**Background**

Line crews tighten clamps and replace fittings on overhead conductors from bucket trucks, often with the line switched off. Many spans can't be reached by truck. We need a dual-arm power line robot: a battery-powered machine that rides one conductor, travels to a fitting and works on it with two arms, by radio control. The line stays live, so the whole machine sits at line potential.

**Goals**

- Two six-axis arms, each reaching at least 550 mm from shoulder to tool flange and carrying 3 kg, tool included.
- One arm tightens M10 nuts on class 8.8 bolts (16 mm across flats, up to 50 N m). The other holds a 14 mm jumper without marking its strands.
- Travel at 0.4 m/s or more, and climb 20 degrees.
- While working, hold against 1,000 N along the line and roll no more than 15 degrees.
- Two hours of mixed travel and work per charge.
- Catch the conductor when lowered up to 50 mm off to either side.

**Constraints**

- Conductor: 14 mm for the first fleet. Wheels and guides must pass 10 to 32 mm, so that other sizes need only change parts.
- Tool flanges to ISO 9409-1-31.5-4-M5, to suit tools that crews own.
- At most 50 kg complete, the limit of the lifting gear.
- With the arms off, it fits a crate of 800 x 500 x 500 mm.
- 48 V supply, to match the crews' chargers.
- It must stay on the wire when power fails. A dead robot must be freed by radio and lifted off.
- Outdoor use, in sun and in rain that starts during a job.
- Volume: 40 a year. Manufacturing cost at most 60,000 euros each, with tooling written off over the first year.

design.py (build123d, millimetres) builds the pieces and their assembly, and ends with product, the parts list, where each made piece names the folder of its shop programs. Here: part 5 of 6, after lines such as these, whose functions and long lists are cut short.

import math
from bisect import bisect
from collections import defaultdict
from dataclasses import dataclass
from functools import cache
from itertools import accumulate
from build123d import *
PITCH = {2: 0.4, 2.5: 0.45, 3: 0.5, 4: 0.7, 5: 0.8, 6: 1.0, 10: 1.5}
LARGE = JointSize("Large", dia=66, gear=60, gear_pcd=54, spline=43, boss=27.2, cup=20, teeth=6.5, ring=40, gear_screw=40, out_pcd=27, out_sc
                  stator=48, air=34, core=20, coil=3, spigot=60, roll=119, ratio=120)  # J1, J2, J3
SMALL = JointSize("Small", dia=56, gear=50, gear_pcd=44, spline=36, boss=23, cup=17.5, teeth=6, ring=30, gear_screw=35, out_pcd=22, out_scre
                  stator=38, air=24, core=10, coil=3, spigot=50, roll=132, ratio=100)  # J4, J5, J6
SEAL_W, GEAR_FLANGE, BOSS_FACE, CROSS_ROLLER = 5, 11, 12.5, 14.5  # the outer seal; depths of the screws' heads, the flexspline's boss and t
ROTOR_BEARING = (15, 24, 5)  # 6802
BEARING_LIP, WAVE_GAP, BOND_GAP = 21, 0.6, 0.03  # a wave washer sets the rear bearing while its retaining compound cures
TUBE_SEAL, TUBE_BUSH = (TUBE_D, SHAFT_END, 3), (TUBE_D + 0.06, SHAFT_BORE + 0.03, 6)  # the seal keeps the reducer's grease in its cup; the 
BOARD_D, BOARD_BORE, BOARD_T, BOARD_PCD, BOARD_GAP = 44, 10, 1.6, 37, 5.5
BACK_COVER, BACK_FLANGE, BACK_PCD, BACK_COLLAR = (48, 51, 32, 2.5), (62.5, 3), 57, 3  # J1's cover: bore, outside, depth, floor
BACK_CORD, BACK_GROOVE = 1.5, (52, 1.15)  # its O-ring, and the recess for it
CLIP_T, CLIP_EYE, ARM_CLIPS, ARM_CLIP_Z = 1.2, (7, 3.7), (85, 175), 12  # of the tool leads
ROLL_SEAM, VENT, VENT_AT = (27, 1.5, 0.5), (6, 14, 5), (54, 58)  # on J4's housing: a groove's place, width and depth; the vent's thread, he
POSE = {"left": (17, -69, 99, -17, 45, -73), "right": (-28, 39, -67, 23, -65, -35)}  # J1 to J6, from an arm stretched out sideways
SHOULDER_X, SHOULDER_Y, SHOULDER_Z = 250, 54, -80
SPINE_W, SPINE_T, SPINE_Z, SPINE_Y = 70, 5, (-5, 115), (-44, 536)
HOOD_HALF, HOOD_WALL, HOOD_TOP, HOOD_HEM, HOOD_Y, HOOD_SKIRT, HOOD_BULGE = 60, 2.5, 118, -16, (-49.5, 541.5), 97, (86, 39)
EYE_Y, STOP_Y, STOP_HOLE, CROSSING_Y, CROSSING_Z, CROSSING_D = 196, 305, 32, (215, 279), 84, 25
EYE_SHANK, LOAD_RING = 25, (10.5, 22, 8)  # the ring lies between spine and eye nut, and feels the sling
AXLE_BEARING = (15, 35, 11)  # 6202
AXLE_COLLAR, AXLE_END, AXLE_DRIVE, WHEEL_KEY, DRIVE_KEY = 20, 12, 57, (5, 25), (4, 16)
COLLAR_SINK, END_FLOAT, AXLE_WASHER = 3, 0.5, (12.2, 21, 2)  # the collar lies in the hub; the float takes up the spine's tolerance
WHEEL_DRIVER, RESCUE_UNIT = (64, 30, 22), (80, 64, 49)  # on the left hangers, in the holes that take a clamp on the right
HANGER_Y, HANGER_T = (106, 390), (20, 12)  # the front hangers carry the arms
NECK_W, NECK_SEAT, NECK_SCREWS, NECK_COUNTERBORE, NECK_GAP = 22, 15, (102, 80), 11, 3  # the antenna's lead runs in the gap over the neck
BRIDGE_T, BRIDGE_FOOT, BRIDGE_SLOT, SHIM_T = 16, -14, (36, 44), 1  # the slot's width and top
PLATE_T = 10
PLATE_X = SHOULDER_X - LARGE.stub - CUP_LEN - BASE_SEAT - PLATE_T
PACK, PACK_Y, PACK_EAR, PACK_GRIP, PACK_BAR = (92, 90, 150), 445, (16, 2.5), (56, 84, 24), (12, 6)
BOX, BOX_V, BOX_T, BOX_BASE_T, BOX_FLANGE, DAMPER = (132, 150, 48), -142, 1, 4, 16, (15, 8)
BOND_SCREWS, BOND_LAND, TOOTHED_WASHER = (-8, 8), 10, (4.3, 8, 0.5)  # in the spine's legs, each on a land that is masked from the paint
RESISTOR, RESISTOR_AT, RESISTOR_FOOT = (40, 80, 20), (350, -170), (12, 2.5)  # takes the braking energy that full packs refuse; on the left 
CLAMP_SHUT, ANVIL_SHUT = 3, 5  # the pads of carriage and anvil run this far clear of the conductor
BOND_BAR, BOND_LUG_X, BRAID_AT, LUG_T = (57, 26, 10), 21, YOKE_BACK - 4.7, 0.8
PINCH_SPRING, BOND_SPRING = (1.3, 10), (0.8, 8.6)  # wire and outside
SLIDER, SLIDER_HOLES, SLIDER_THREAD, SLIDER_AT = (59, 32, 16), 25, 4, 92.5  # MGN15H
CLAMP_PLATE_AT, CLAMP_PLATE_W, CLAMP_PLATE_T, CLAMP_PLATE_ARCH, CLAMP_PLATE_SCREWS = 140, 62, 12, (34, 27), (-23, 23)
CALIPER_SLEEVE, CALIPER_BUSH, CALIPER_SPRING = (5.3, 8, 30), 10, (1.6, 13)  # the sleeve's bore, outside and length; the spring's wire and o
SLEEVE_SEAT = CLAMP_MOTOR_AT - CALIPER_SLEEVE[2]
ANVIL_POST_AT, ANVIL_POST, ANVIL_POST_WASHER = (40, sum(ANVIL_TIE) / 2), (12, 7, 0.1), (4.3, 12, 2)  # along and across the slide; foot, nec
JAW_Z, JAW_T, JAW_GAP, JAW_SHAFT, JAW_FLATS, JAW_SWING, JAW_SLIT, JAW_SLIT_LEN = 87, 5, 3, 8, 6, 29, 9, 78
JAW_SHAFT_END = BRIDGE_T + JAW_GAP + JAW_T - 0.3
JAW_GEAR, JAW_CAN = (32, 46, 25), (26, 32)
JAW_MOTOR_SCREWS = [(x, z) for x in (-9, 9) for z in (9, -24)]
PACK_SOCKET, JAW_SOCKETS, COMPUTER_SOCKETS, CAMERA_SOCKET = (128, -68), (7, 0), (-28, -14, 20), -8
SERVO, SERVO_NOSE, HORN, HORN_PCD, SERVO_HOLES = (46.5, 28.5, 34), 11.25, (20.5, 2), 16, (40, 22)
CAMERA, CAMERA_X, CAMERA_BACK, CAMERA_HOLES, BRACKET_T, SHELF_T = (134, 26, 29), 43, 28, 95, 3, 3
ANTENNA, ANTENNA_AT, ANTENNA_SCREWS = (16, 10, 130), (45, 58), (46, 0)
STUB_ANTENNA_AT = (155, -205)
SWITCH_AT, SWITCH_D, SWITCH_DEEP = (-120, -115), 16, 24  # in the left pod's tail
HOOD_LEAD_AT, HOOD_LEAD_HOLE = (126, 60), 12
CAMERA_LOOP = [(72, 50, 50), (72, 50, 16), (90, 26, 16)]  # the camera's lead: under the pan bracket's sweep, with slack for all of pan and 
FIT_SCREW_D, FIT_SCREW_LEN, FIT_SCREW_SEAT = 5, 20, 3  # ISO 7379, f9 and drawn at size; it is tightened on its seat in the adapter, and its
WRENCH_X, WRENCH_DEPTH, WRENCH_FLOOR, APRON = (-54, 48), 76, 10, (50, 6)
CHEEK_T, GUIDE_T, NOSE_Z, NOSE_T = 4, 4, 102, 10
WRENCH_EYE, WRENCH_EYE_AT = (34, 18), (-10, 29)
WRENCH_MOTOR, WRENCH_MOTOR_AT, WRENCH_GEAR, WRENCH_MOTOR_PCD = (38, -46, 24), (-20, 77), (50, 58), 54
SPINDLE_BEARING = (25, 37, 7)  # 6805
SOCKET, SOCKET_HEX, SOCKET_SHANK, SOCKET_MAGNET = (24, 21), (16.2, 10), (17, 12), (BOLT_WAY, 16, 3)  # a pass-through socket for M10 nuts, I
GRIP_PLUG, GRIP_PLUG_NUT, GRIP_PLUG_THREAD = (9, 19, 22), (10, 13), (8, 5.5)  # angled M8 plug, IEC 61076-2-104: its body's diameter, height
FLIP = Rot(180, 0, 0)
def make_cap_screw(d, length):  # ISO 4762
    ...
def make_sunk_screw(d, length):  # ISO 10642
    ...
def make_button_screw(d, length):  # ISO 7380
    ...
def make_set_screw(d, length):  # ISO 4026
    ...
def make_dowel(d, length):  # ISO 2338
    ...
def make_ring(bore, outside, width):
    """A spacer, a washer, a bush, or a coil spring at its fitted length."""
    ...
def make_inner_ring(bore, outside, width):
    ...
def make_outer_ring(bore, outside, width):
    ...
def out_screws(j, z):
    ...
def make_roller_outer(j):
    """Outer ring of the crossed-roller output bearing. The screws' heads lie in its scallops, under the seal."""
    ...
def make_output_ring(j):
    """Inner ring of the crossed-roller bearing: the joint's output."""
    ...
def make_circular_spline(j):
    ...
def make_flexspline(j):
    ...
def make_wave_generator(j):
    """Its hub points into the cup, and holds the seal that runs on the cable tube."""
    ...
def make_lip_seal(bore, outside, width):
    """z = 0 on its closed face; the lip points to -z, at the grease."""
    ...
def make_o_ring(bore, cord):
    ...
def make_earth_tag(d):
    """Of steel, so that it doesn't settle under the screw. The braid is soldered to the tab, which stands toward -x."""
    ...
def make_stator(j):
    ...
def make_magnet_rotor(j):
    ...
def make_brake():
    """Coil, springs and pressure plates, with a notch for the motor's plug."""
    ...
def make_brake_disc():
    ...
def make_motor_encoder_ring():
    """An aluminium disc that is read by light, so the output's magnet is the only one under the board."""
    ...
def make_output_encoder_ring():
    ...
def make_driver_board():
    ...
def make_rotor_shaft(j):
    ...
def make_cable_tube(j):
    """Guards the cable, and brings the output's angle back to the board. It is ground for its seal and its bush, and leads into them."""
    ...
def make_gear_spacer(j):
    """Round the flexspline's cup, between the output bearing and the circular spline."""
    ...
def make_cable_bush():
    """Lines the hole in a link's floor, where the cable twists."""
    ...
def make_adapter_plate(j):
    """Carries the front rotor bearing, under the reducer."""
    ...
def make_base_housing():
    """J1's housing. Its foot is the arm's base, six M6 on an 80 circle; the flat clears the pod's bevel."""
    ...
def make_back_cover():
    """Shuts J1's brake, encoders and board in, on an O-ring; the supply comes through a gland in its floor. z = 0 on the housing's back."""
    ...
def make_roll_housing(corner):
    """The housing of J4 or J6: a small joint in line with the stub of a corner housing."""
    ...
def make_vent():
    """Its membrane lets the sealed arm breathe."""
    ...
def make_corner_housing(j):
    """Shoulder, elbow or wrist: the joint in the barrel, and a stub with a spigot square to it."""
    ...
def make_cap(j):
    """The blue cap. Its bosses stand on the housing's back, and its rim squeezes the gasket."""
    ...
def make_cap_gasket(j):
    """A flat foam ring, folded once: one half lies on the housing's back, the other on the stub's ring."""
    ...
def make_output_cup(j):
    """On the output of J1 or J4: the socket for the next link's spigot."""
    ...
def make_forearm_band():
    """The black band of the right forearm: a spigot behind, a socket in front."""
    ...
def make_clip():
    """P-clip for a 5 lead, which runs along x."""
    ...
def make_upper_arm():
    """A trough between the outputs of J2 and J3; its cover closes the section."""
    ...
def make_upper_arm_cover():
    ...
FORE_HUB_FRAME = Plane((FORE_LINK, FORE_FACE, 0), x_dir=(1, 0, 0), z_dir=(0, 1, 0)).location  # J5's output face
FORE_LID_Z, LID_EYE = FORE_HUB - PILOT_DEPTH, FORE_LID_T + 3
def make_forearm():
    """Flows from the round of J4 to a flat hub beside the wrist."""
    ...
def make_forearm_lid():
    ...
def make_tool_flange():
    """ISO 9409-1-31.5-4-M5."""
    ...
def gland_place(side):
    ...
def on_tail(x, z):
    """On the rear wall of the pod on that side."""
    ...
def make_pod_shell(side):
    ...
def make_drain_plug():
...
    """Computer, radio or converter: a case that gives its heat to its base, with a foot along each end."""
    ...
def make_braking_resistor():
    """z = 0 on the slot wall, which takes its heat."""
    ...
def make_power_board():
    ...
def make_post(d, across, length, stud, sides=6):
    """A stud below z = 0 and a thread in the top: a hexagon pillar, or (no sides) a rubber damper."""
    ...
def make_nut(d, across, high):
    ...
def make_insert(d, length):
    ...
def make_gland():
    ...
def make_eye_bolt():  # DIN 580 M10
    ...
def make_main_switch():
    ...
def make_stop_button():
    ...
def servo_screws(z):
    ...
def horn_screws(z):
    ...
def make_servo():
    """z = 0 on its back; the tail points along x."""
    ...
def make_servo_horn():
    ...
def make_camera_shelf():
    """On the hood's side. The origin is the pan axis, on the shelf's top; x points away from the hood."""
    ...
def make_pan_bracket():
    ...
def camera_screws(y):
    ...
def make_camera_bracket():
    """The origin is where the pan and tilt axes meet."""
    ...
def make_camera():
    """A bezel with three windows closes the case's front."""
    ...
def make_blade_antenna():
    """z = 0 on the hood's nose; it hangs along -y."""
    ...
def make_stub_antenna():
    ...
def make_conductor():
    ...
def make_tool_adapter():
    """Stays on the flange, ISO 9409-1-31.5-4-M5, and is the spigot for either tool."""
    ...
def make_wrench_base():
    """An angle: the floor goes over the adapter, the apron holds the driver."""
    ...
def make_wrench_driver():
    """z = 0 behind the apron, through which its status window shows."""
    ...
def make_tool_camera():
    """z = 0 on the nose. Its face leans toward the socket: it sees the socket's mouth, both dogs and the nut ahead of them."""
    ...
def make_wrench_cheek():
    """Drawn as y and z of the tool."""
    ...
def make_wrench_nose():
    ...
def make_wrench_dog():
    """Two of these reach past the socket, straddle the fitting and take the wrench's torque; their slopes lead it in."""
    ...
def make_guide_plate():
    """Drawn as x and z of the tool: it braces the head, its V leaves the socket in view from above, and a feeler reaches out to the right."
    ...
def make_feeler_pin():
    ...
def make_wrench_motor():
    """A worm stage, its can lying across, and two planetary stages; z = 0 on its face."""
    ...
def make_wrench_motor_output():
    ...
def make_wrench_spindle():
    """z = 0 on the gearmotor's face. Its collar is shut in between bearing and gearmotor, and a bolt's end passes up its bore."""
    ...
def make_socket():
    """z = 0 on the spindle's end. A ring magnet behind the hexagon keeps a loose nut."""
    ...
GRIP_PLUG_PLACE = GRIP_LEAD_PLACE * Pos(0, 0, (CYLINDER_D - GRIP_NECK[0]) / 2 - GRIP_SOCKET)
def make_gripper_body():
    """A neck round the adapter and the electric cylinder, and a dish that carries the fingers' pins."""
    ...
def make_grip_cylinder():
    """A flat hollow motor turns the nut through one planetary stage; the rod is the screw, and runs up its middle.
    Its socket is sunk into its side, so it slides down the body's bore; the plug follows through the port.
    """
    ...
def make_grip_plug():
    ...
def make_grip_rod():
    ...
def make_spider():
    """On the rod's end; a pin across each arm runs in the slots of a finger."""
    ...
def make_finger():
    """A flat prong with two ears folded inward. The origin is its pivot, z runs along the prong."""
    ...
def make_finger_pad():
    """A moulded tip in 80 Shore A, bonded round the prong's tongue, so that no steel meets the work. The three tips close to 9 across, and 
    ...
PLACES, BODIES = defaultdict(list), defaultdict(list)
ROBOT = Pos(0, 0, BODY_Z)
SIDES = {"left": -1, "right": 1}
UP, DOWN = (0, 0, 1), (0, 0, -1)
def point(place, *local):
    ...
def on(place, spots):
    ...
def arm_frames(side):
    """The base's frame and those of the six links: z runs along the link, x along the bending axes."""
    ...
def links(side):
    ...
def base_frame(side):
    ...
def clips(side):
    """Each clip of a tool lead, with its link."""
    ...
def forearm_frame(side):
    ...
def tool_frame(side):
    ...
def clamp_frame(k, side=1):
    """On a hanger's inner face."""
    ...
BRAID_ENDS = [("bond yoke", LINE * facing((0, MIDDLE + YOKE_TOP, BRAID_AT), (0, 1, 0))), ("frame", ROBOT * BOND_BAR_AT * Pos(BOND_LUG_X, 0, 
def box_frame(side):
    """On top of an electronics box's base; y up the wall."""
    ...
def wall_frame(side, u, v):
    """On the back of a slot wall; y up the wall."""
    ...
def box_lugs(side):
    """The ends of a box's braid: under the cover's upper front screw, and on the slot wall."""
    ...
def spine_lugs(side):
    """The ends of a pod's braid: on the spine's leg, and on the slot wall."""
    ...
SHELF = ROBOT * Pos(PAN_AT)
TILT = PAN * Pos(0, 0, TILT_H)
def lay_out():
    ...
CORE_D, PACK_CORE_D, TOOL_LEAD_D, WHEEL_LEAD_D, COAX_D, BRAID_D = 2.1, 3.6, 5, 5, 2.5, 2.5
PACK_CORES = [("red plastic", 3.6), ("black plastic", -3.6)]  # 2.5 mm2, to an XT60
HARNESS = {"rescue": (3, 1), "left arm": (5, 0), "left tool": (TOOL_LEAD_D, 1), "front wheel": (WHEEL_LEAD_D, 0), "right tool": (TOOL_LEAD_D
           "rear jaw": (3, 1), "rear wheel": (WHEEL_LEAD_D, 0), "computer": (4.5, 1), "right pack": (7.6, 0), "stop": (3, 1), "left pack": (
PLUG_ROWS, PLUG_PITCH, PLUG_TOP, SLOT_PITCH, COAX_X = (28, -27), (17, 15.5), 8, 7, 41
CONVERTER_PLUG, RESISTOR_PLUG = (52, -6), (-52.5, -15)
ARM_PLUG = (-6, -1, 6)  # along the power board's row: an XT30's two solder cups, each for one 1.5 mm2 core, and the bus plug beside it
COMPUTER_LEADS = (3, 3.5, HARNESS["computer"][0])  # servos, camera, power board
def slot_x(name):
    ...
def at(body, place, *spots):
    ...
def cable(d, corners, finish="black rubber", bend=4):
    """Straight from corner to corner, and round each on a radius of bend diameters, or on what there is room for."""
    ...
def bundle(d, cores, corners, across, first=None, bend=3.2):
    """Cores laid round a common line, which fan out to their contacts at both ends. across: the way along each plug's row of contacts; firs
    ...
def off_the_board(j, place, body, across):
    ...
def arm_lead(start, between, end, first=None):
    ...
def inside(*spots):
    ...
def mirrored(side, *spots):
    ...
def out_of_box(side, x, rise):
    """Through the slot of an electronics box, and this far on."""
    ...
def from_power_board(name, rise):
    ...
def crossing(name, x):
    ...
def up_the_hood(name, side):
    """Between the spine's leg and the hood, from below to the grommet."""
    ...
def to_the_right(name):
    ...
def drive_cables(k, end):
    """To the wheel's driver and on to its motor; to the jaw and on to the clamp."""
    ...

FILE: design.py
def body_cables():
    left, right, face, edge = box_frame(-1), box_frame(1), MAIN_AT[1] + MAIN_UNIT[1] / 2, SIDE_UNIT[0] / 2 - 9
    for name, side in SIDES.items():
        start = from_power_board("left arm", 18) if side < 0 else to_the_right("right arm") + inside((50, 218, -22))
        arm_lead((start, way(left, (1, 0, 0))), mirrored(side, (102, 185, -39), (102, 86, -39), (54, 82, -52), (52, SHOULDER_Y, SHOULDER_Z)), off_the_board(LARGE, base_frame(name), "frame", 0), ARM_PLUG)
        start = from_power_board("left pack", 20) if side < 0 else to_the_right("right pack") + inside((54, 278, -24), (108, 300, -38))
        socket = mirrored(side, *[(PACK_SOCKET[0], y, PACK_SOCKET[1]) for y in (362, PACK_Y - PACK[1] / 2 - 14, PACK_Y - PACK[1] / 2)])
        bundle(PACK_CORE_D, PACK_CORES, start + socket, (way(left, (0, -1, 0)), UP))
        for lugs, rises in ((box_lugs(side), ((0, 12), (24, 0))), (spine_lugs(side), ((0, 10), (10, 0)))):
            cable(BRAID_D, [spot for lug, heights in zip(lugs, rises) for spot in at("frame", lug, *[(0, 0, LUG_T + 4 + high) for high in heights])], "copper")
    for k, end in enumerate(("front", "rear")):
        drive_cables(k, end)
    cable(3, from_power_board("rescue", 16) + at("frame", clamp_frame(0, -1), *[(RESCUE_AT - RESCUE_UNIT[0] / 2 - out, 12, RESCUE_UNIT[2] - 8) for out in (16, 0)]), "orange plastic")
    cable(3, from_power_board("stop", 20) + up_the_hood("stop", -1) + inside(crossing("stop", 0), (0, STOP_Y - 9.5, HOOD_TOP - 26)), "yellow plastic")
    rim, can, high = EYE_Y - LOAD_RING[1] / 2, HANGER_Y[0] + BRIDGE_T / 2 + JAW_GEAR[2] + JAW_CAN[1], SPINE_Z[1] - SPINE_T - LOAD_RING[2] / 2
    cable(2, inside((0, rim, high), (0, (rim + can) / 2, high), (0, (rim + can) / 2, JAW_Z + 9), (0, can, JAW_Z + 9)), "yellow plastic")  # load ring to front jaw
    x, y = CONVERTER_PLUG[0], CONVERTER_PLUG[1] + MAIN_AT[1]
    by_the_board = [(-edge, SIDE_AT[1], 12), (-edge - 10, SIDE_AT[1], 12), (-edge - 10, -28, 30), (-edge - 10, 46, 30)]
    cable(2.5, at("frame", left, *by_the_board) + out_of_box(-1, slot_x("switch"), 14) + inside((-70, 328, -56), (-74, 328, -115), (-74, 519, -115), (SWITCH_AT[0] + SWITCH_D / 2 - 0.5, 519, SWITCH_AT[1])), "yellow plastic")
    cable(3, at("frame", left, (edge, SIDE_AT[1], 12), (edge + 11, SIDE_AT[1], 12), (edge + 11, SIDE_AT[1] + 6, 36), (x, y, 36), (x, y, POST_H + BOARD_T + PLUG_TOP)), "red plastic")
    x, y = RESISTOR_PLUG[0], RESISTOR_PLUG[1] + MAIN_AT[1]
    to_resistor = at("frame", wall_frame(-1, *RESISTOR_AT), *[(0, up, RESISTOR[2] / 2) for up in (110, RESISTOR[1] / 2 - RESISTOR_FOOT[0])])
    cable(HARNESS["resistor"][0], at("frame", left, (x, y, POST_H + BOARD_T + PLUG_TOP), (x, y, 38), (slot_x("resistor"), 33, 38)) + out_of_box(-1, slot_x("resistor"), 22) + to_resistor, "white plastic")
    from_computer = lambda k: at("frame", right, (COMPUTER_SOCKETS[k], face, CABLE_SLOT[2])) + out_of_box(1, COMPUTER_SOCKETS[k], 24)[1:]
    cable(COMPUTER_LEADS[2], to_the_right("computer") + from_computer(2)[::-1], "grey plastic")
    cable(3, at("frame", right, (edge, SIDE_AT[1] + 8, 10), (edge + 11, SIDE_AT[1] + 8, 10), (edge + 11, -15, 10), (edge, -15, 10)), "grey plastic")
    to_slot = ((edge, SIDE_AT[1] - 8, 14), (edge + 9, SIDE_AT[1] - 8, 14), (edge + 9, -20, CABLE_SLOT[2]), (edge + 9, 50, CABLE_SLOT[2]), (COAX_X, 62, CABLE_SLOT[2]))
    from_radio = lambda way, rise: at("frame", right, *[(way * x, y, z) for x, y, z in to_slot]) + out_of_box(1, way * COAX_X, rise)[1:]
    level, over_neck = sum(ANTENNA_SCREWS) / 2, [(SPINE_W / 2 + 5, HANGER_Y[0] + y, SPINE_Z[1] - NECK_GAP / 2) for y in (30, -25)]
    cable(COAX_D, from_radio(-1, 24) + inside((52, 200, 5), (52, 185, 30), (50, 165, 80), *over_neck, (51, 50, 98), (ANTENNA_AT[0], -20, level), (ANTENNA_AT[0], HOOD_Y[0], level)))
    cable(COAX_D, from_radio(1, 14) + inside((150, 310, -54), (150, 366, -54), (150, 366, -115), (76, 366, -115), (76, 512, -115)) + at("frame", ROBOT * on_tail(*STUB_ANTENNA_AT), (0, 0, -22), (0, 0, -9)))
    (y, z), tail = HOOD_LEAD_AT, SERVO[0] - SERVO_NOSE
    cable(COMPUTER_LEADS[0], from_computer(0) + inside((50, 215, 5), (42, 170, z - 3), (42, y, z - 3), (76, y, z - 3)) + at("frame", SHELF, (-7, tail + 22, 17), (-7, tail, 17)))
    cable(COMPUTER_LEADS[1], from_computer(1) + inside((46, 230, 10), (42, 180, z + 3), (42, y, z + 3), (76, y, z + 3), *CAMERA_LOOP) + at("camera tilt", TILT, (CAMERA_SOCKET, -39, -42), (CAMERA_SOCKET, -39, -CAMERA[2] / 2)), bend=5)
    cable(3, at("frame", SHELF, (7, tail, 17), (7, tail + 28, 17)) + at("camera pan", TILT, (0, 55, 32), (0, 22, 32), (0, 22, SERVO[1] / 2)), bend=6)
    (yoke, on_yoke), (_, on_bar) = BRAID_ENDS
    cable(BRAID_D, at(yoke, on_yoke, (0, 0, LUG_T + 3), (0, 0, 24)) + at("frame", on_bar, (0, -30, 22), (0, 0, 22), (0, 0, LUG_T + 3)), "copper")


# The loops of the tool leads: from the gland to the upper arm, round the elbow, along the forearm, and round the wrist. Each corner: its link, and where in that link's frame.
# Each loop is long enough for the whole range of the joints that it spans.
TOOL_LOOPS = {
    "left": [[(0, 188, 164, -112), (0, 184, 208, -68), (0, 90, 106, -50)], [(2, 78, 42, 255), (2, 24, 58, 348), (3, 10, 62, 5)],
             [(3, 30, 64, 132), (3, 144, 40, 140), (3, 144, 36, 180), (4, 94, 38, 200)], [(4, 82, 16, 304), (6, -92, 100, 75), (6, -78, 34, 235), (6, -78, -16, 235), (6, -78, -16, 171)]],
    "right": [[(0, 116, -42, -96), (0, 88, -64, -44), (1, 272, -30, -36), (2, 174, 54, -8)], [(2, 66, 48, 312), (2, 154, 34, 240), (3, 54, 50, 20)],
              [(3, 30, 34, 108), (3, 110, 4, 78), (4, 100, -26, 176)], [(4, 108, -45, 337), (5, 83, -68, -28), (5, -12, -42, 85)]],
}


def tool_leads():
    face = tool_frame("left")
    (eye_x, eye_z), half, behind = WRENCH_EYE_AT, WRENCH_EYE[0] / 2 + 10, APRON[1] + 16 - WRENCH_DEPTH / 2
    ends = {"left": at("left tool", face, (WRENCH_X[0] - CHEEK_T, behind, eye_z), (eye_x - half, behind, eye_z)),
            "right": at("right tool", tool_frame("right") * GRIP_PLUG_PLACE, *[(0, -GRIP_PLUG[2] - out, GRIP_PLUG[1]) for out in (15, 0)])}
    for name, side in SIDES.items():
        f, link = arm_frames(name), links(name)
        corners = from_power_board("left tool", 26) if side < 0 else to_the_right("right tool") + inside((54, 215, -30))
        corners += mirrored(side, (110, 185, -37), (110, 103, -39)) + at("frame", ROBOT * gland_place(side), *[(0, 0, z) for z in (-33, -8, 22, 40)])
        loops = [[(link[k], (f[k] * Pos(spot)).position) for k, *spot in loop] for loop in TOOL_LOOPS[name]]
        through = lambda body, seat, *xs: at(body, seat, *[(x, *CLIP_EYE) for x in xs])
        upper, lower, elbow = clips(name)
        corners += loops[0] + through(*upper, 30, 5) + through(*lower, -5, -25) + loops[1] + through(*elbow, -20, -5, 5, 25) + loops[2]
        corners += at(link[4], forearm_frame(name) * FORE_HUB_FRAME, *[(x, 0, FORE_LID_Z + LID_EYE) for x in (-48, -5, 5, 20)]) + loops[3] + ends[name]
        cable(TOOL_LEAD_D, corners, "#3c4048 plastic" if side < 0 else "#d8d8dc plastic", 9)
    cable(3, at("left tool", face, (-32, behind + 6, eye_z), (-32, 14, eye_z), (-36, 14, WRENCH_MOTOR_AT[1]), (-36, WRENCH_MOTOR_AT[0] + WRENCH_MOTOR[0] / 2, WRENCH_MOTOR_AT[1])))
    lens, under = NOSE_Z + NOSE_T + 6, -WRENCH_DEPTH / 2
    cable(2, at("left tool", face, (eye_x + half, behind, eye_z), (34, behind, eye_z), (34, -28, 62), (30, under - 8, 84), (0, under - 8, lens), (0, under, lens)))



# One arm is the other's counterweight. The controller keeps the centre of mass, load included, 60 or more under, within 10 of plumb and behind the front wheel, and takes up or lets go a load only as fast as
# the other arm moves against it, by the tilt sensor. The stretched left arm so balances the right one's 3 kg out to 850 from the conductor; further out, the controller takes no such load.
READY = {"left": (-16, -10, 98, 37, 81, -16), "right": (10, -1, -73, -34, -33, 41)}
WORK = {"left": (-12, 45, 93, 46, 62, -41), "right": (-10.3, -58.5, -64.1, -17.5, -56.1, -0.7)}
CLAMPED = {f"{end} {part}": shut for end in ("front", "rear") for part, shut in (("clamp", -CLAMP_SHUT), ("caliper", ANVIL_SHUT))}


def posed(pose):
    return {f"{side} J{k + 1}": round(angle - POSE[side][k], 1) for side in SIDES for k, angle in enumerate(pose[side])}


SHOW = [
    {"move": {"travel": -300, "pan": 25, "tilt": 15, "grip": -3, **posed(READY)}, "seconds": 1.3},
    {"move": {**CLAMPED, "grip": -9, **posed(WORK)}, "seconds": 1.6},
    {"move": {"grip": -16.3, "wrench": 90, **posed(WORK)}, "seconds": 1.5},
    {"move": {"grip": -9, **dict.fromkeys(CLAMPED, 0), **posed(WORK)}, "seconds": 1.6},
    {"move": {"travel": 0, "pan": 0, "tilt": 0, "grip": 0, "wrench": 0, **posed(POSE)}, "seconds": 1.8},
]

# ---------------------------------------------------------------- what is made of what, and what is bought

ALUMINIUM, SHEET, CASTING = "aluminium 6061-T6", "aluminium 5052-H32", "aluminium A356"
CREAM, BLUE, BLACK, YELLOW = "#e6e1c6 paint", "#23457a paint", "#202226 paint", "#b8861c plastic"
LARGE_GEAR = "strain wave reducer size 17, 120:1, with crossed-roller output bearing"
SMALL_GEAR = "strain wave reducer size 14, 100:1, with crossed-roller output bearing"
LARGE_MOTOR = "frameless brushless motor 48x20, 48 V 200 W, 0.62 Nm"
SMALL_MOTOR = "frameless brushless motor 38x10, 48 V 60 W, 0.14 Nm"
JOINT_BRAKE = "spring-applied holding brake 44x8, 48 V 3 W, 0.55 Nm"
WHEEL_DRIVE = "right-angle gearmotor 48 V 120 W, flat brushless motor, hypoid gear 30:1, with brake and encoder, IP65"
CLAMP_DRIVE = "servo gearmotor 48 V 50 W, planetary, 2 Nm at 150 rpm, with self-locking lead screw Tr8x2, nut, thrust bearing, encoder and CAN driver, IP65"
JAW_DRIVE = "servo gearmotor 48 V 10 W, double worm gear, with encoder, switch input and CAN driver, IP65"
WRENCH_DRIVE = "servo gearmotor 48 V 100 W, worm and two planetary stages 400:1, 50 Nm at 10 rpm, with encoder, IP65"
GRIP_DRIVE = "flat electric cylinder 48 V 20 W, planetary 7:1 and self-locking screw Tr6x1, 700 N, 18 mm stroke, with CAN driver and sunk M8 socket, IP65"
CAMERA_SERVO = "bus servo 24 V 6 W, 3 Nm, IP65"
RAIL_GUIDE = "stainless linear rail MGN15 with long carriage MGN15H"


def made(name, material, finish, **more):
    return {"folder": name.lower().replace(" ", "_"), "material": material, "finish": finish, **more}


def bought(what, grams=None, material=None, finish=None, **more):
    known = {"grams": grams, "material": material or (grams and "steel C45"), "finish": finish or (grams and "steel"), **more}
    return {"bought": what, **{key: value for key, value in known.items() if value}}


def thread(d, start, end, male=False, pitch=None):
    return {"male": male, "d": d, "pitch": pitch or PITCH[d], "from": list(start), "to": list(end)}


def tapped(d, spots, depth):
    return [thread(d, point(place), point(place, 0, 0, -depth)) for place in on(Location(), spots)]


def post_threads(d, length, stud):
    return [thread(d, (0, 0, 0), (0, 0, -stud), male=True), *tapped(d, [(0, 0, length)], min(length - 1.5, 11))]


if __name__ == "__main__":
    order = lay_out()
    assembly = Compound(children=[
        *[at * make_conductor() for at in PLACES["Conductor"]],  # Conductor
        *[at * make_spine() for at in PLACES["Spine"]],  # Spine
        *[at * make_bridge() for at in PLACES["Bridge"]],  # Bridge
        *[at * make_bridge_shim() for at in PLACES["Bridge shim"]],  # Bridge shim
        *[at * make_hanger(True) for at in PLACES["Front hanger"]],  # Front hanger
        *[at * make_hanger(False) for at in PLACES["Rear hanger"]],  # Rear hanger
        *[at * make_shoulder_rib() for at in PLACES["Shoulder rib"]],  # Shoulder rib
        *[at * make_tail_rib() for at in PLACES["Tail rib"]],  # Tail rib
        *[at * make_shoulder_plate() for at in PLACES["Shoulder plate"]],  # Shoulder plate
        *[at * make_slot_wall(-1) for at in PLACES["Left slot wall"]],  # Left slot wall
        *[at * make_slot_liner(-1) for at in PLACES["Left slot liner"]],  # Left slot liner
        *[at * make_pod_shell(-1) for at in PLACES["Left pod shell"]],  # Left pod shell
        *[at * make_slot_wall(1) for at in PLACES["Right slot wall"]],  # Right slot wall
        *[at * make_slot_liner(1) for at in PLACES["Right slot liner"]],  # Right slot liner
        *[at * make_pod_shell(1) for at in PLACES["Right pod shell"]],  # Right pod shell
        *[at * make_pod_lid() for at in PLACES["Pod lid"]],  # Pod lid
        *[at * make_hood(True) for at in PLACES["Front hood"]],  # Front hood
        *[at * make_hood(False) for at in PLACES["Rear hood"]],  # Rear hood
        *[at * make_hood_seal() for at in PLACES["Hood seal"]],  # Hood seal
        *[at * make_head_block() for at in PLACES["Head block"]],  # Head block
        *[at * make_wheel_hub() for at in PLACES["Wheel hub"]],  # Wheel hub
        *[at * make_wheel_tread() for at in PLACES["Wheel tread"]],  # Wheel tread
        *[at * make_axle() for at in PLACES["Axle"]],  # Axle
        *[at * make_bearing_block() for at in PLACES["Bearing block"]],  # Bearing block
        *[at * make_outer_ring(*AXLE_BEARING) for at in PLACES["Axle bearing outer ring"]],  # Axle bearing outer ring
        *[at * make_inner_ring(*AXLE_BEARING) for at in PLACES["Axle bearing inner ring"]],  # Axle bearing inner ring
        *[at * make_nut(12, 18, 6) for at in PLACES["Axle nut"]],  # Axle nut
        *[at * make_ring(*AXLE_WASHER) for at in PLACES["Axle washer"]],  # Axle washer
        *[at * make_key(*WHEEL_KEY) for at in PLACES["Key 5x25"]],  # Key 5x25
        *[at * make_key(*DRIVE_KEY) for at in PLACES["Key 4x16"]],  # Key 4x16
        *[at * make_wheel_motor() for at in PLACES["Wheel gearmotor"]],  # Wheel gearmotor
        *[at * make_wheel_motor_output() for at in PLACES["Wheel gearmotor output"]],  # Wheel gearmotor output
        *[at * make_wheel_driver() for at in PLACES["Wheel driver"]],  # Wheel driver
        *[at * make_rescue_unit() for at in PLACES["Rescue unit"]],  # Rescue unit
        *[at * make_carriage() for at in PLACES["Carriage"]],  # Carriage
        *[at * make_clamp_plate() for at in PLACES["Clamp plate"]],  # Clamp plate
        *[at * make_anvil() for at in PLACES["Anvil"]],  # Anvil
        *[at * make_anvil_post() for at in PLACES["Anvil post"]],  # Anvil post
        *[at * make_ring(*ANVIL_POST_WASHER) for at in PLACES["Anvil post washer"]],  # Anvil post washer
        *[at * make_yoke() for at in PLACES["Yoke"]],  # Yoke
        *[at * make_roller() for at in PLACES["Pinch roller"]],  # Pinch roller
        *[at * make_roller() for at in PLACES["Bonding wheel"]],  # Bonding wheel
        *[at * make_brake_pad() for at in PLACES["Brake pad"]],  # Brake pad
        *[at * make_bond_bar() for at in PLACES["Bonding bar"]],  # Bonding bar
        *[at * make_spring(*PINCH_SPRING) for at in PLACES["Pinch spring"]],  # Pinch spring
        *[at * make_spring(*BOND_SPRING) for at in PLACES["Bonding spring"]],  # Bonding spring
        *[at * make_spring(*CALIPER_SPRING, CLAMP_PLATE_AT - SLEEVE_SEAT) for at in PLACES["Caliper spring"]],  # Caliper spring
        *[at * make_ring(*CALIPER_SLEEVE) for at in PLACES["Caliper sleeve"]],  # Caliper sleeve
        *[at * make_ring(CALIPER_SLEEVE[1] + 0.08, CALIPER_BUSH + 0.03, CLAMP_PLATE_T) for at in PLACES["Caliper bush"]],  # Caliper bush
        *[at * make_shoulder_screw() for at in PLACES["Shoulder screw"]],  # Shoulder screw
        *[at * make_rail() for at in PLACES["Rail"]],  # Rail
        *[at * make_slider() for at in PLACES["Rail slider"]],  # Rail slider
        *[at * make_clamp_motor() for at in PLACES["Clamp gearmotor"]],  # Clamp gearmotor
        *[at * make_lead_screw() for at in PLACES["Lead screw"]],  # Lead screw
        *[at * make_lead_nut() for at in PLACES["Lead nut"]],  # Lead nut
        *[at * make_safety_jaw() for at in PLACES["Safety jaw"]],  # Safety jaw
        *[at * make_jaw_motor() for at in PLACES["Jaw gearmotor"]],  # Jaw gearmotor
        *[at * make_jaw_motor_shaft() for at in PLACES["Jaw gearmotor shaft"]],  # Jaw gearmotor shaft
        *[at * make_ring(JAW_SHAFT + 0.05, JAW_SHAFT + 2.03, BRIDGE_T) for at in PLACES["Jaw bush"]],  # Jaw bush
        *[at * make_ring(3.2, 12, 0.8) for at in PLACES["Jaw washer"]],  # Jaw washer
        *[at * make_eye_bolt() for at in PLACES["Eye bolt"]],  # Eye bolt
        *[at * make_ring(*LOAD_RING) for at in PLACES["Load ring"]],  # Load ring
        *[at * make_nut(10, 16, 8.4) for at in PLACES["Eye nut"]],  # Eye nut
        *[at * make_grommet(CROSSING_D, CROSSING_D, SPINE_T) for at in PLACES["Spine grommet"]],  # Spine grommet
        *[at * make_box_grommet(-1) for at in PLACES["Box grommet"]],  # Box grommet
        *[at * make_box_grommet(1) for at in PLACES["Computer box grommet"]],  # Computer box grommet
        *[at * make_battery_tray() for at in PLACES["Battery tray"]],  # Battery tray
        *[at * make_box_base() for at in PLACES["Box base"]],  # Box base
        *[at * make_box_cover() for at in PLACES["Box cover"]],  # Box cover
        *[at * make_box_lid() for at in PLACES["Box lid"]],  # Box lid
        *[at * make_box_lid(gasket=True) for at in PLACES["Box gasket"]],  # Box gasket
        *[at * make_clinch_nut() for at in PLACES["Clinch nut M3"]],  # Clinch nut M3
        *[at * make_battery_pack() for at in PLACES["Battery pack"]],  # Battery pack
        *[at * make_post(4, DAMPER[0], DAMPER[1], 5, 0) for at in PLACES["Damper"]],  # Damper
        *[at * make_heat_pad() for at in PLACES["Heat pad"]],  # Heat pad
        *[at * make_cased_unit(MAIN_UNIT, 38) for at in PLACES["Computer"]],  # Computer
        *[at * make_cased_unit(SIDE_UNIT, 24) for at in PLACES["Radio"]],  # Radio
        *[at * make_cased_unit(SIDE_UNIT, 24) for at in PLACES["Converter"]],  # Converter
        *[at * make_braking_resistor() for at in PLACES["Braking resistor"]],  # Braking resistor
        *[at * make_power_board() for at in PLACES["Power board"]],  # Power board
        *[at * make_post(3, 5.5, POST_H, 4) for at in PLACES["Board pillar"]],  # Board pillar
        *[at * make_post(4, 8, RIB_EDGE - PLATE_X - PLATE_T, 8) for at in PLACES["Shell pillar"]],  # Shell pillar
        *[at * make_stop_button() for at in PLACES["Stop button"]],  # Stop button
        *[at * make_nut(22, 26, 4.5) for at in PLACES["Stop button nut"]],  # Stop button nut
        *[at * make_main_switch() for at in PLACES["Main switch"]],  # Main switch
        *[at * make_nut(SWITCH_D, 19, 3) for at in PLACES["Main switch nut"]],  # Main switch nut
        *[at * make_gland() for at in PLACES["Cable gland"]],  # Cable gland
        *[at * make_nut(12, 17, 4) for at in PLACES["Gland nut"]],  # Gland nut
        *[at * make_nut(6, 10, 3.2) for at in PLACES["Antenna nut"]],  # Antenna nut
        *[at * make_ring(3.2, 7, LUG_T) for at in PLACES["Ring lug"]],  # Ring lug
        *[at * make_ring(4.3, 9, LUG_T) for at in PLACES["Ring lug M4"]],  # Ring lug M4
        *[at * make_ring(*TOOTHED_WASHER) for at in PLACES["Toothed washer M4"]],  # Toothed washer M4
        *[at * make_nut(4, 7, 3.2) for at in PLACES["Nut M4"]],  # Nut M4
        *[at * make_cable_bush() for at in PLACES["Cable bush"]],  # Cable bush
        *[at * make_clip() for at in PLACES["Cable clip"]],  # Cable clip
        *[at * make_vent() for at in PLACES["Left arm vent"]],  # Left arm vent
        *[at * make_vent() for at in PLACES["Right arm vent"]],  # Right arm vent
        *[at * make_drain_plug() for at in PLACES["Drain plug"]],  # Drain plug
        *[at * make_insert(3, 6) for at in PLACES["Insert M3"]],  # Insert M3
        *[at * make_insert(4, 8) for at in PLACES["Insert M4"]],  # Insert M4
        *[at * make_blade_antenna() for at in PLACES["Blade antenna"]],  # Blade antenna
        *[at * make_stub_antenna() for at in PLACES["Stub antenna"]],  # Stub antenna
        *[at * make_camera_shelf() for at in PLACES["Camera shelf"]],  # Camera shelf
        *[at * make_pan_bracket() for at in PLACES["Pan bracket"]],  # Pan bracket
        *[at * make_camera_bracket() for at in PLACES["Camera bracket"]],  # Camera bracket
        *[at * make_servo() for at in PLACES["Servo"]],  # Servo
        *[at * make_servo_horn() for at in PLACES["Servo horn"]],  # Servo horn
        *[at * make_camera() for at in PLACES["Stereo camera"]],  # Stereo camera
        *[at * make_base_housing() for at in PLACES["Base housing"]],  # Base housing
        *[at * make_back_cover() for at in PLACES["Back cover"]],  # Back cover
        *[at * make_o_ring(BACK_COVER[0], BACK_CORD) for at in PLACES["Back cover O-ring"]],  # Back cover O-ring
        *[at * make_roll_housing(LARGE) for at in PLACES["Forearm housing"]],  # Forearm housing

        *[at * make_roll_housing(SMALL) for at in PLACES["Flange housing"]],  # Flange housing
        *[at * make_upper_arm() for at in PLACES["Upper arm"]],  # Upper arm
        *[at * make_upper_arm_cover() for at in PLACES["Upper arm cover"]],  # Upper arm cover
        *[at * make_forearm() for at in PLACES["Forearm"]],  # Forearm
        *[at * make_forearm_lid() for at in PLACES["Forearm lid"]],  # Forearm lid
        *[at * make_forearm_band() for at in PLACES["Forearm band"]],  # Forearm band
        *[at * make_tool_flange() for at in PLACES["Tool flange"]],  # Tool flange
        *[at * make_tool_adapter() for at in PLACES["Tool adapter"]],  # Tool adapter
        *[at * make_corner_housing(LARGE) for at in PLACES["Large corner housing"]],  # Large corner housing
        *[at * make_cap(LARGE) for at in PLACES["Large cap"]],  # Large cap
        *[at * make_cap_gasket(LARGE) for at in PLACES["Large cap gasket"]],  # Large cap gasket
        *[at * make_output_cup(LARGE) for at in PLACES["Large output cup"]],  # Large output cup
        *[at * make_rotor_shaft(LARGE) for at in PLACES["Large rotor shaft"]],  # Large rotor shaft
        *[at * make_cable_tube(LARGE) for at in PLACES["Large cable tube"]],  # Large cable tube
        *[at * make_adapter_plate(LARGE) for at in PLACES["Large adapter plate"]],  # Large adapter plate
        *[at * make_gear_spacer(LARGE) for at in PLACES["Large gear spacer"]],  # Large gear spacer
        *[at * make_roller_outer(LARGE) for at in PLACES["Large output bearing outer ring"]],  # Large output bearing outer ring
        *[at * make_output_ring(LARGE) for at in PLACES["Large output ring"]],  # Large output ring
        *[at * make_circular_spline(LARGE) for at in PLACES["Large circular spline"]],  # Large circular spline
        *[at * make_flexspline(LARGE) for at in PLACES["Large flexspline"]],  # Large flexspline
        *[at * make_wave_generator(LARGE) for at in PLACES["Large wave generator"]],  # Large wave generator
        *[at * make_stator(LARGE) for at in PLACES["Large stator"]],  # Large stator
        *[at * make_magnet_rotor(LARGE) for at in PLACES["Large magnet rotor"]],  # Large magnet rotor
        *[at * make_lip_seal(LARGE.ring, LARGE.gear, SEAL_W) for at in PLACES["Large lip seal"]],  # Large lip seal
        *[at * make_corner_housing(SMALL) for at in PLACES["Small corner housing"]],  # Small corner housing
        *[at * make_cap(SMALL) for at in PLACES["Small cap"]],  # Small cap
        *[at * make_cap_gasket(SMALL) for at in PLACES["Small cap gasket"]],  # Small cap gasket
        *[at * make_output_cup(SMALL) for at in PLACES["Small output cup"]],  # Small output cup
        *[at * make_rotor_shaft(SMALL) for at in PLACES["Small rotor shaft"]],  # Small rotor shaft
        *[at * make_cable_tube(SMALL) for at in PLACES["Small cable tube"]],  # Small cable tube
        *[at * make_adapter_plate(SMALL) for at in PLACES["Small adapter plate"]],  # Small adapter plate
        *[at * make_gear_spacer(SMALL) for at in PLACES["Small gear spacer"]],  # Small gear spacer
        *[at * make_roller_outer(SMALL) for at in PLACES["Small output bearing outer ring"]],  # Small output bearing outer ring
        *[at * make_output_ring(SMALL) for at in PLACES["Small output ring"]],  # Small output ring
        *[at * make_circular_spline(SMALL) for at in PLACES["Small circular spline"]],  # Small circular spline
        *[at * make_flexspline(SMALL) for at in PLACES["Small flexspline"]],  # Small flexspline
        *[at * make_wave_generator(SMALL) for at in PLACES["Small wave generator"]],  # Small wave generator
        *[at * make_stator(SMALL) for at in PLACES["Small stator"]],  # Small stator
        *[at * make_magnet_rotor(SMALL) for at in PLACES["Small magnet rotor"]],  # Small magnet rotor
        *[at * make_lip_seal(SMALL.ring, SMALL.gear, SEAL_W) for at in PLACES["Small lip seal"]],  # Small lip seal
        *[at * make_outer_ring(*ROTOR_BEARING) for at in PLACES["Rotor bearing outer ring"]],  # Rotor bearing outer ring
        *[at * make_inner_ring(*ROTOR_BEARING) for at in PLACES["Rotor bearing inner ring"]],  # Rotor bearing inner ring
        *[at * make_ring(BEARING_LIP, ROTOR_BEARING[1] - 0.2, WAVE_GAP + 0.2) for at in PLACES["Wave washer"]],  # Wave washer
        *[at * make_lip_seal(*TUBE_SEAL) for at in PLACES["Tube seal"]],  # Tube seal
        *[at * make_ring(*TUBE_BUSH) for at in PLACES["Tube bush"]],  # Tube bush
        *[at * make_earth_tag(3) for at in PLACES["Earth tag M3"]],  # Earth tag M3
        *[at * make_earth_tag(5) for at in PLACES["Earth tag M5"]],  # Earth tag M5
        *[at * make_cap_screw(3, 40) for at in PLACES["Gear screw M3x40"]],  # Gear screw M3x40
        *[at * make_cap_screw(3, 35) for at in PLACES["Gear screw M3x35"]],  # Gear screw M3x35
        *[at * make_cap_screw(5, 10) for at in PLACES["Output screw M5x10"]],  # Output screw M5x10
        *[at * make_cap_screw(3, 10) for at in PLACES["Output screw M3x10"]],  # Output screw M3x10
        *[at * make_brake() for at in PLACES["Brake"]],  # Brake
        *[at * make_brake_disc() for at in PLACES["Brake disc"]],  # Brake disc
        *[at * make_motor_encoder_ring() for at in PLACES["Motor encoder ring"]],  # Motor encoder ring
        *[at * make_output_encoder_ring() for at in PLACES["Output encoder ring"]],  # Output encoder ring
        *[at * make_ring(3.2, 6, BOARD_GAP) for at in PLACES["Board spacer"]],  # Board spacer
        *[at * make_driver_board() for at in PLACES["Driver board"]],  # Driver board
        *[at * make_wrench_base() for at in PLACES["Wrench base"]],  # Wrench base
        *[at * make_shoulder_screw(FIT_SCREW_D, FIT_SCREW_LEN) for at in PLACES["Fitted screw"]],  # Fitted screw
        *[at * make_wrench_cheek() for at in PLACES["Wrench cheek"]],  # Wrench cheek
        *[at * make_wrench_nose() for at in PLACES["Wrench nose"]],  # Wrench nose
        *[at * make_wrench_dog() for at in PLACES["Wrench dog"]],  # Wrench dog
        *[at * make_guide_plate() for at in PLACES["Guide plate"]],  # Guide plate
        *[at * make_feeler_pin() for at in PLACES["Feeler pin"]],  # Feeler pin
        *[at * make_wrench_spindle() for at in PLACES["Wrench spindle"]],  # Wrench spindle
        *[at * make_outer_ring(*SPINDLE_BEARING) for at in PLACES["Spindle bearing outer ring"]],  # Spindle bearing outer ring
        *[at * make_inner_ring(*SPINDLE_BEARING) for at in PLACES["Spindle bearing inner ring"]],  # Spindle bearing inner ring
        *[at * make_wrench_motor() for at in PLACES["Wrench gearmotor"]],  # Wrench gearmotor
        *[at * make_wrench_motor_output() for at in PLACES["Wrench gearmotor output"]],  # Wrench gearmotor output
        *[at * make_wrench_driver() for at in PLACES["Wrench driver"]],  # Wrench driver
        *[at * make_socket() for at in PLACES["Socket"]],  # Socket
        *[at * make_ring(*SOCKET_MAGNET) for at in PLACES["Socket magnet"]],  # Socket magnet
        *[at * make_tool_camera() for at in PLACES["Tool camera"]],  # Tool camera
        *[at * make_gripper_body() for at in PLACES["Gripper body"]],  # Gripper body
        *[at * make_spider() for at in PLACES["Spider"]],  # Spider
        *[at * make_finger() for at in PLACES["Finger"]],  # Finger
        *[at * make_finger_pad() for at in PLACES["Finger pad"]],  # Finger pad
        *[at * make_grip_cylinder() for at in PLACES["Grip cylinder"]],  # Grip cylinder
        *[at * make_grip_rod() for at in PLACES["Grip rod"]],  # Grip rod
        *[at * make_grip_plug() for at in PLACES["Gripper plug"]],  # Gripper plug
        *[at * make_dowel(3, 8) for at in PLACES["Dowel 3x8"]],  # Dowel 3x8
        *[at * make_dowel(4, 28) for at in PLACES["Dowel 4x28"]],  # Dowel 4x28
        *[at * make_dowel(4, 45) for at in PLACES["Dowel 4x45"]],  # Dowel 4x45
        *[at * make_dowel(5, 10) for at in PLACES["Dowel 5x10"]],  # Dowel 5x10
        *[at * make_dowel(5, 26) for at in PLACES["Dowel 5x26"]],  # Dowel 5x26
        *[at * make_cap_screw(2, 6) for at in PLACES["Cap screw M2x6"]],  # Cap screw M2x6
        *[at * make_cap_screw(2.5, 6) for at in PLACES["Cap screw M2.5x6"]],  # Cap screw M2.5x6
        *[at * make_cap_screw(2.5, 8) for at in PLACES["Cap screw M2.5x8"]],  # Cap screw M2.5x8
        *[at * make_cap_screw(3, 5) for at in PLACES["Cap screw M3x5"]],  # Cap screw M3x5
        *[at * make_cap_screw(3, 6) for at in PLACES["Cap screw M3x6"]],  # Cap screw M3x6
        *[at * make_cap_screw(3, 8) for at in PLACES["Cap screw M3x8"]],  # Cap screw M3x8
        *[at * make_cap_screw(3, 10) for at in PLACES["Cap screw M3x10"]],  # Cap screw M3x10
        *[at * make_cap_screw(3, 12) for at in PLACES["Cap screw M3x12"]],  # Cap screw M3x12
        *[at * make_cap_screw(3, 14) for at in PLACES["Cap screw M3x14"]],  # Cap screw M3x14
        *[at * make_cap_screw(3, 16) for at in PLACES["Cap screw M3x16"]],  # Cap screw M3x16
        *[at * make_cap_screw(3, 20) for at in PLACES["Cap screw M3x20"]],  # Cap screw M3x20
        *[at * make_cap_screw(4, 6) for at in PLACES["Cap screw M4x6"]],  # Cap screw M4x6
        *[at * make_cap_screw(4, 10) for at in PLACES["Cap screw M4x10"]],  # Cap screw M4x10
        *[at * make_cap_screw(4, 14) for at in PLACES["Cap screw M4x14"]],  # Cap screw M4x14
        *[at * make_cap_screw(4, 16) for at in PLACES["Cap screw M4x16"]],  # Cap screw M4x16
        *[at * make_cap_screw(4, 20) for at in PLACES["Cap screw M4x20"]],  # Cap screw M4x20
        *[at * make_cap_screw(4, 30) for at in PLACES["Cap screw M4x30"]],  # Cap screw M4x30
        *[at * make_cap_screw(5, 12) for at in PLACES["Cap screw M5x12"]],  # Cap screw M5x12
        *[at * make_cap_screw(5, 20) for at in PLACES["Cap screw M5x20"]],  # Cap screw M5x20
        *[at * make_cap_screw(5, 45) for at in PLACES["Cap screw M5x45"]],  # Cap screw M5x45
        *[at * make_cap_screw(6, 16) for at in PLACES["Cap screw M6x16"]],  # Cap screw M6x16
        *[at * make_cap_screw(6, 30) for at in PLACES["Cap screw M6x30"]],  # Cap screw M6x30
        *[at * make_sunk_screw(3, 8) for at in PLACES["Countersunk screw M3x8"]],  # Countersunk screw M3x8
        *[at * make_sunk_screw(3, 10) for at in PLACES["Countersunk screw M3x10"]],  # Countersunk screw M3x10
        *[at * make_sunk_screw(3, 12) for at in PLACES["Countersunk screw M3x12"]],  # Countersunk screw M3x12
        *[at * make_sunk_screw(4, 8) for at in PLACES["Countersunk screw M4x8"]],  # Countersunk screw M4x8
        *[at * make_sunk_screw(4, 12) for at in PLACES["Countersunk screw M4x12"]],  # Countersunk screw M4x12
        *[at * make_set_screw(4, 4) for at in PLACES["Set screw M4x4"]],  # Set screw M4x4
        *[at * make_button_screw(4, 8) for at in PLACES["Button screw M4x8"]],  # Button screw M4x8
        *[at * make_button_screw(4, 10) for at in PLACES["Button screw M4x10"]],  # Button screw M4x10
        *[at * make_button_screw(4, 12) for at in PLACES["Button screw M4x12"]],  # Button screw M4x12
        *[at * make_button_screw(4, 16) for at in PLACES["Button screw M4x16"]],  # Button screw M4x16
        *[at * make_button_screw(5, 20) for at in PLACES["Button screw M5x20"]],  # Button screw M5x20
        *[at * make_button_screw(5, 30) for at in PLACES["Button screw M5x30"]],  # Button screw M5x30
        *[at * make_button_screw(6, 16) for at in PLACES["Button screw M6x16"]],  # Button screw M6x16
    ])

    product = {
        "name": "Dual-arm live-line robot",
        "yearly": 40,
        "pieces": {
            "Conductor": bought("overhead conductor 14 mm", 1000, "aluminium 6061-T6", "#1c2238 paint"),
            "Spine": made("Spine", ALUMINIUM, BLACK),
            "Bridge": made("Bridge", ALUMINIUM, BLACK),
            "Bridge shim": made("Bridge shim", SHEET, "aluminium"),
            "Front hanger": made("Front hanger", ALUMINIUM, "aluminium"),
            "Rear hanger": made("Rear hanger", ALUMINIUM, "aluminium"),
            "Shoulder rib": made("Shoulder rib", ALUMINIUM, "aluminium"),
            "Tail rib": made("Tail rib", ALUMINIUM, "aluminium"),
            "Shoulder plate": made("Shoulder plate", ALUMINIUM, "aluminium"),
            "Left slot wall": made("Left slot wall", SHEET, "aluminium"),
            "Left slot liner": made("Left slot liner", "HDPE", YELLOW),
            "Left pod shell": made("Left pod shell", "ASA", "#1f2221 plastic"),
            "Right slot wall": made("Right slot wall", SHEET, "aluminium"),
            "Right slot liner": made("Right slot liner", "HDPE", YELLOW),
            "Right pod shell": made("Right pod shell", "ASA", "#1f2221 plastic"),
            "Pod lid": made("Pod lid", "PA12", "#70768a paint"),
            "Front hood": made("Front hood", "PA12", BLACK),
            "Rear hood": made("Rear hood", "PA12", BLACK),
            "Hood seal": bought("self-adhesive EPDM foam tape 8x1.5", 1, "foam", "black rubber"),
            "Head block": made("Head block", ALUMINIUM, BLACK),
            "Wheel hub": made("Wheel hub", ALUMINIUM, BLACK),
            "Wheel tread": made("Wheel tread", "rubber EPDM", "black rubber"),
            "Axle": made("Axle", "stainless steel 303", "stainless steel", threads=[thread(AXLE_END, (0, 0, AXLE_TIP), (0, 0, SPINE_W / 2 + 0.2), male=True, pitch=1)]),
            "Bearing block": made("Bearing block", ALUMINIUM, "aluminium"),
            "Axle bearing outer ring": bought("BEARING 6202"),
            "Axle bearing inner ring": bought("BEARING 6202"),
            "Axle nut": bought("ISO4035 M12x1"),
            "Axle washer": bought("hardened stainless washer 12.2x21x2", 4, "stainless steel 420", "stainless steel"),
            "Key 5x25": bought("parallel key DIN 6885 A 5x5x25", 5),
            "Key 4x16": bought("parallel key DIN 6885 A 4x4x16", 2),
            "Wheel gearmotor": bought(WHEEL_DRIVE, 600, finish=BLACK),
            "Wheel gearmotor output": bought(WHEEL_DRIVE, 42),
            "Wheel driver": bought("servo driver 48 V 8 A with brake output and CAN, potted, with sealed plugs, IP67", 70, "aluminium 6061-T6", BLACK),
            "Rescue unit": bought("radio release receiver 868 MHz with CAN and lithium reserve battery 48 V 30 Wh, protection board and thermistor, IP67", 340, "ABS", "#c86a1e plastic", threads=tapped(5, clamp_plate_screws(0), 11.5)),
            "Carriage": made("Carriage", ALUMINIUM, BLACK),
            "Clamp plate": made("Clamp plate", ALUMINIUM, "aluminium"),
            "Anvil": made("Anvil", ALUMINIUM, BLACK),
            "Anvil post": made("Anvil post", "stainless steel 303", "stainless steel"),
            "Anvil post washer": bought("thick stainless washer 4.3x12x2", 1.5, "stainless steel 304", "stainless steel"),
            "Yoke": made("Yoke", ALUMINIUM, "aluminium"),
            "Pinch roller": made("Pinch roller", "acetal (POM)", "black plastic"),
            "Bonding wheel": made("Bonding wheel", "phosphor bronze", "bronze"),
            "Brake pad": made("Brake pad", "phenolic laminate", "#3a2a1c plastic"),
            "Bonding bar": made("Bonding bar", ALUMINIUM, "aluminium"),
            "Pinch spring": made("Pinch spring", "stainless spring steel 301", "stainless steel"),
            "Bonding spring": made("Bonding spring", "stainless spring steel 301", "stainless steel"),
            "Caliper spring": made("Caliper spring", "stainless spring steel 301", "stainless steel"),
            "Caliper sleeve": bought("ground stainless spacer sleeve 5.3x8x30", 7, "stainless steel 304", "stainless steel"),
            "Caliper bush": bought("PTFE-lined plain bush 8x10x12", 3, "phosphor bronze", "bronze"),
            "Shoulder screw": bought("stainless shoulder screw ISO 7379 5x30 M4", 7, "stainless steel 304", "stainless steel", threads=[thread(4, (0, 0, 0), (0, 0, -8), male=True)]),
            "Rail": bought(RAIL_GUIDE, 112),
            "Rail slider": bought(RAIL_GUIDE, 92, threads=tapped(3, slider_screws(SLIDER[2]), SLIDER_THREAD)),
            "Clamp gearmotor": bought(CLAMP_DRIVE, 350),
            "Lead screw": bought(CLAMP_DRIVE, 38),
            "Lead nut": bought(CLAMP_DRIVE, 12, "brass C360", "brass"),
            "Safety jaw": made("Safety jaw", "stainless steel 304", "blackened steel"),
            "Jaw gearmotor": bought(JAW_DRIVE, 160, threads=tapped(3, JAW_MOTOR_SCREWS, 6)),
            "Jaw gearmotor shaft": bought(JAW_DRIVE, 14, threads=tapped(3, [(0, 0, JAW_SHAFT_END)], 9)),
            "Jaw bush": bought("plain bush 8x10x16", 4, "phosphor bronze", "bronze"),
            "Jaw washer": bought("large washer 3.2x12x0.8", 0.7),
            "Eye bolt": bought("eye bolt M10 in the form of DIN 580, with a 25 mm thread", 115, threads=[thread(10, (0, 0, 0), (0, 0, -EYE_SHANK), male=True)]),
            "Load ring": bought("load ring 10.5x22x8 for M10, with a switch that closes at 350 N, IP67", 18, "stainless steel 304", "stainless steel"),
            "Eye nut": bought("ISO4032 M10"),
            "Spine grommet": bought("grommet for a 25 hole", 2, "rubber EPDM", "black rubber"),
            "Box grommet": bought("split sealing grommet 112x16 for 15 leads, IP65", 7, "rubber EPDM", "black rubber"),
            "Computer box grommet": bought("split sealing grommet 112x16 for 5 leads, IP65", 8, "rubber EPDM", "black rubber"),
            "Battery tray": made("Battery tray", SHEET, "aluminium"),
            "Box base": made("Box base", SHEET, "aluminium"),
            "Box cover": made("Box cover", SHEET, "aluminium"),
            "Box lid": made("Box lid", SHEET, "aluminium"),
            "Box gasket": made("Box gasket", "foam", "black rubber"),
            "Clinch nut M3": bought("CLINCH M3"),
            "Battery pack": bought("lithium battery pack 13S2P 48 V 450 Wh with protection board, thermistor and 25 A fuse, IP65", 2900, "ABS", "#30507a plastic"),
            "Damper": bought("anti-vibration mount 15x8 M4, stud and socket", 6, finish="black rubber", threads=post_threads(4, DAMPER[1], 5)),
            "Heat pad": bought("self-adhesive thermal gap pad 100x80x9, 3 W/mK", 190, "silicone", "#8a8f98 plastic"),
            "Computer": bought("fanless computer 24 V 25 W with CAN, USB, Ethernet and tilt sensor", 620, "aluminium 6061-T6", BLACK),
            "Radio": bought("2.4 GHz control and video radio 24 V 6 W with stop contact", 140, "aluminium 6061-T6", "aluminium"),
            "Converter": bought("DC-DC converter 48 V to 24 V 200 W with remote on/off", 210, "aluminium 6061-T6", "aluminium"),
            "Braking resistor": bought("aluminium-housed braking resistor 6.8 ohm 100 W, IP65", 110, "aluminium 6061-T6", "aluminium"),
            "Power board": made("Power board", "FR4", "green plastic"),
            "Board pillar": bought("hexagon pillar M3x6, stud and socket", 1, "brass C360", "brass", threads=post_threads(3, POST_H, 4)),
            "Shell pillar": bought("hexagon pillar M4x37, stud and socket", 14, threads=post_threads(4, RIB_EDGE - PLATE_X - PLATE_T, 8)),
            "Stop button": bought("emergency stop button 22 mm, three normally closed contacts, IP67", 55, "PA6", "red plastic", threads=[thread(22, (0, 0, 0), (0, 0, -12), male=True, pitch=1.5)]),
            "Stop button nut": bought("lock nut M22x1.5", 3, "PA6", "black plastic", threads=[thread(22, (0, 0, 0), (0, 0, 4.5), pitch=1.5)]),
            "Main switch": bought("latching push switch 16 mm, IP67", 14, "stainless steel 304", "stainless steel", threads=[thread(SWITCH_D, (0, 0, 0), (0, 0, -12), male=True, pitch=1)]),
            "Main switch nut": bought("lock nut M16x1", 3, threads=[thread(SWITCH_D, (0, 0, 0), (0, 0, 3), pitch=1)]),
            "Cable gland": bought("GLAND M12", finish="black plastic"),
            "Gland nut": bought("lock nut M12x1.5", 0.7, "PA6", "black plastic", threads=[thread(12, (0, 0, 0), (0, 0, 4), pitch=1.5)]),
            "Antenna nut": bought("ISO4035 M6"),
            "Ring lug": bought("ring lug M3, tinned", 0.2, "copper", "steel"),
            "Ring lug M4": bought("ring lug M4, tinned", 0.4, "copper", "steel"),
            "Toothed washer M4": bought("toothed washer DIN 6798 A 4.3", 0.1, "stainless steel 304", "stainless steel"),
            "Nut M4": bought("ISO4032 M4", finish="stainless steel"),
            "Cable bush": bought("snap bush for a 10 hole", 0.2, "PA6", "black plastic"),
            "Cable clip": bought("P-clip for a 5 mm cable", 0.4, "PA6", "black plastic"),
            "Left arm vent": bought("screw-in membrane vent M6, IP67", 1, "PA6", "#e6e1c6 plastic", threads=[thread(VENT[0], (0, 0, 0), (0, 0, -6), male=True)]),
            "Right arm vent": bought("screw-in membrane vent M6, IP67", 1, "PA6", "black plastic", threads=[thread(VENT[0], (0, 0, 0), (0, 0, -6), male=True)]),
            "Drain plug": bought("drain grommet for an 8 hole", 0.4, "rubber EPDM", "#8a8c90 rubber"),
            "Insert M3": bought("INSERT M3x6"),
            "Insert M4": bought("INSERT M4x8"),
            "Blade antenna": bought("blade antenna 2.4 GHz", 35, "ASA", "white plastic"),
            "Stub antenna": bought("stub antenna 2.4 GHz with M6 stud", 8, "ASA", "black plastic", threads=[thread(6, (0, 0, 0), (0, 0, -9), male=True)]),
            "Camera shelf": made("Camera shelf", SHEET, BLACK),
            "Pan bracket": made("Pan bracket", SHEET, "aluminium"),
            "Camera bracket": made("Camera bracket", SHEET, BLACK),
            "Servo": bought(CAMERA_SERVO, 75, "PA6-GF30", "black plastic", threads=tapped(2.5, [Pos(spot) * FLIP for spot in servo_screws(0)], 5)),
            "Servo horn": bought(CAMERA_SERVO, 7, "aluminium 6061-T6", BLACK, threads=tapped(2, horn_screws(SERVO[2] + HORN[1]), 5)),
            "Stereo camera": bought("stereo depth camera, USB 5 V 3 W, IP65", 140, "aluminium 6061-T6", "#2b2e36 paint", threads=tapped(4, camera_screws(-CAMERA_BACK), 7.5)),
            "Base housing": made("Base housing", ALUMINIUM, CREAM),
            "Back cover": made("Back cover", ALUMINIUM, "aluminium"),
            "Back cover O-ring": bought("ORING 48x1.5"),
            "Forearm housing": made("Forearm housing", ALUMINIUM, CREAM),
            "Flange housing": made("Flange housing", ALUMINIUM, CREAM),
            "Upper arm": made("Upper arm", ALUMINIUM, CREAM),
            "Upper arm cover": made("Upper arm cover", ALUMINIUM, CREAM),
            "Forearm": made("Forearm", CASTING, CREAM),
            "Forearm lid": made("Forearm lid", "PA12", CREAM),
            "Forearm band": made("Forearm band", ALUMINIUM, BLACK),
            "Tool flange": made("Tool flange", ALUMINIUM, "aluminium"),
            "Tool adapter": made("Tool adapter", ALUMINIUM, "aluminium"),
            "Large corner housing": made("Large corner housing", CASTING, CREAM),
            "Large cap": made("Large cap", "PA12", BLUE),
            "Large cap gasket": made("Large cap gasket", "foam", "black rubber"),
            "Large output cup": made("Large output cup", ALUMINIUM, CREAM),
            "Large rotor shaft": made("Large rotor shaft", "steel C45", "steel"),
            "Large cable tube": made("Large cable tube", "stainless steel 304", "stainless steel"),
            "Large adapter plate": made("Large adapter plate", ALUMINIUM, "aluminium"),
            "Large gear spacer": made("Large gear spacer", ALUMINIUM, "aluminium"),
            "Large output bearing outer ring": bought(LARGE_GEAR, 77),
            "Large output ring": bought(LARGE_GEAR, 116, threads=tapped(LARGE.out_screw, out_screws(LARGE, 0), 8)),
            "Large circular spline": bought(LARGE_GEAR, 66),
            "Large flexspline": bought(LARGE_GEAR, 28),
            "Large wave generator": bought(LARGE_GEAR, 58),
            "Large stator": bought(LARGE_MOTOR, 119, "copper", "copper"),
            "Large magnet rotor": bought(LARGE_MOTOR, 87),
            "Large lip seal": bought("radial lip seal 40x60x5 with dust lip", 10, "rubber NBR", "black rubber"),
            "Small corner housing": made("Small corner housing", CASTING, CREAM),
            "Small cap": made("Small cap", "PA12", BLUE),
            "Small cap gasket": made("Small cap gasket", "foam", "black rubber"),
            "Small output cup": made("Small output cup", ALUMINIUM, "#b9b8b4 paint"),
            "Small rotor shaft": made("Small rotor shaft", "steel C45", "steel"),
            "Small cable tube": made("Small cable tube", "stainless steel 304", "stainless steel"),
            "Small adapter plate": made("Small adapter plate", ALUMINIUM, "aluminium"),
            "Small gear spacer": made("Small gear spacer", ALUMINIUM, "aluminium"),
            "Small output bearing outer ring": bought(SMALL_GEAR, 60),
            "Small output ring": bought(SMALL_GEAR, 62, threads=tapped(SMALL.out_screw, out_screws(SMALL, 0), 8)),
            "Small circular spline": bought(SMALL_GEAR, 41),
            "Small flexspline": bought(SMALL_GEAR, 18),
            "Small wave generator": bought(SMALL_GEAR, 37),
            "Small stator": bought(SMALL_MOTOR, 48, "copper", "copper"),
            "Small magnet rotor": bought(SMALL_MOTOR, 13),
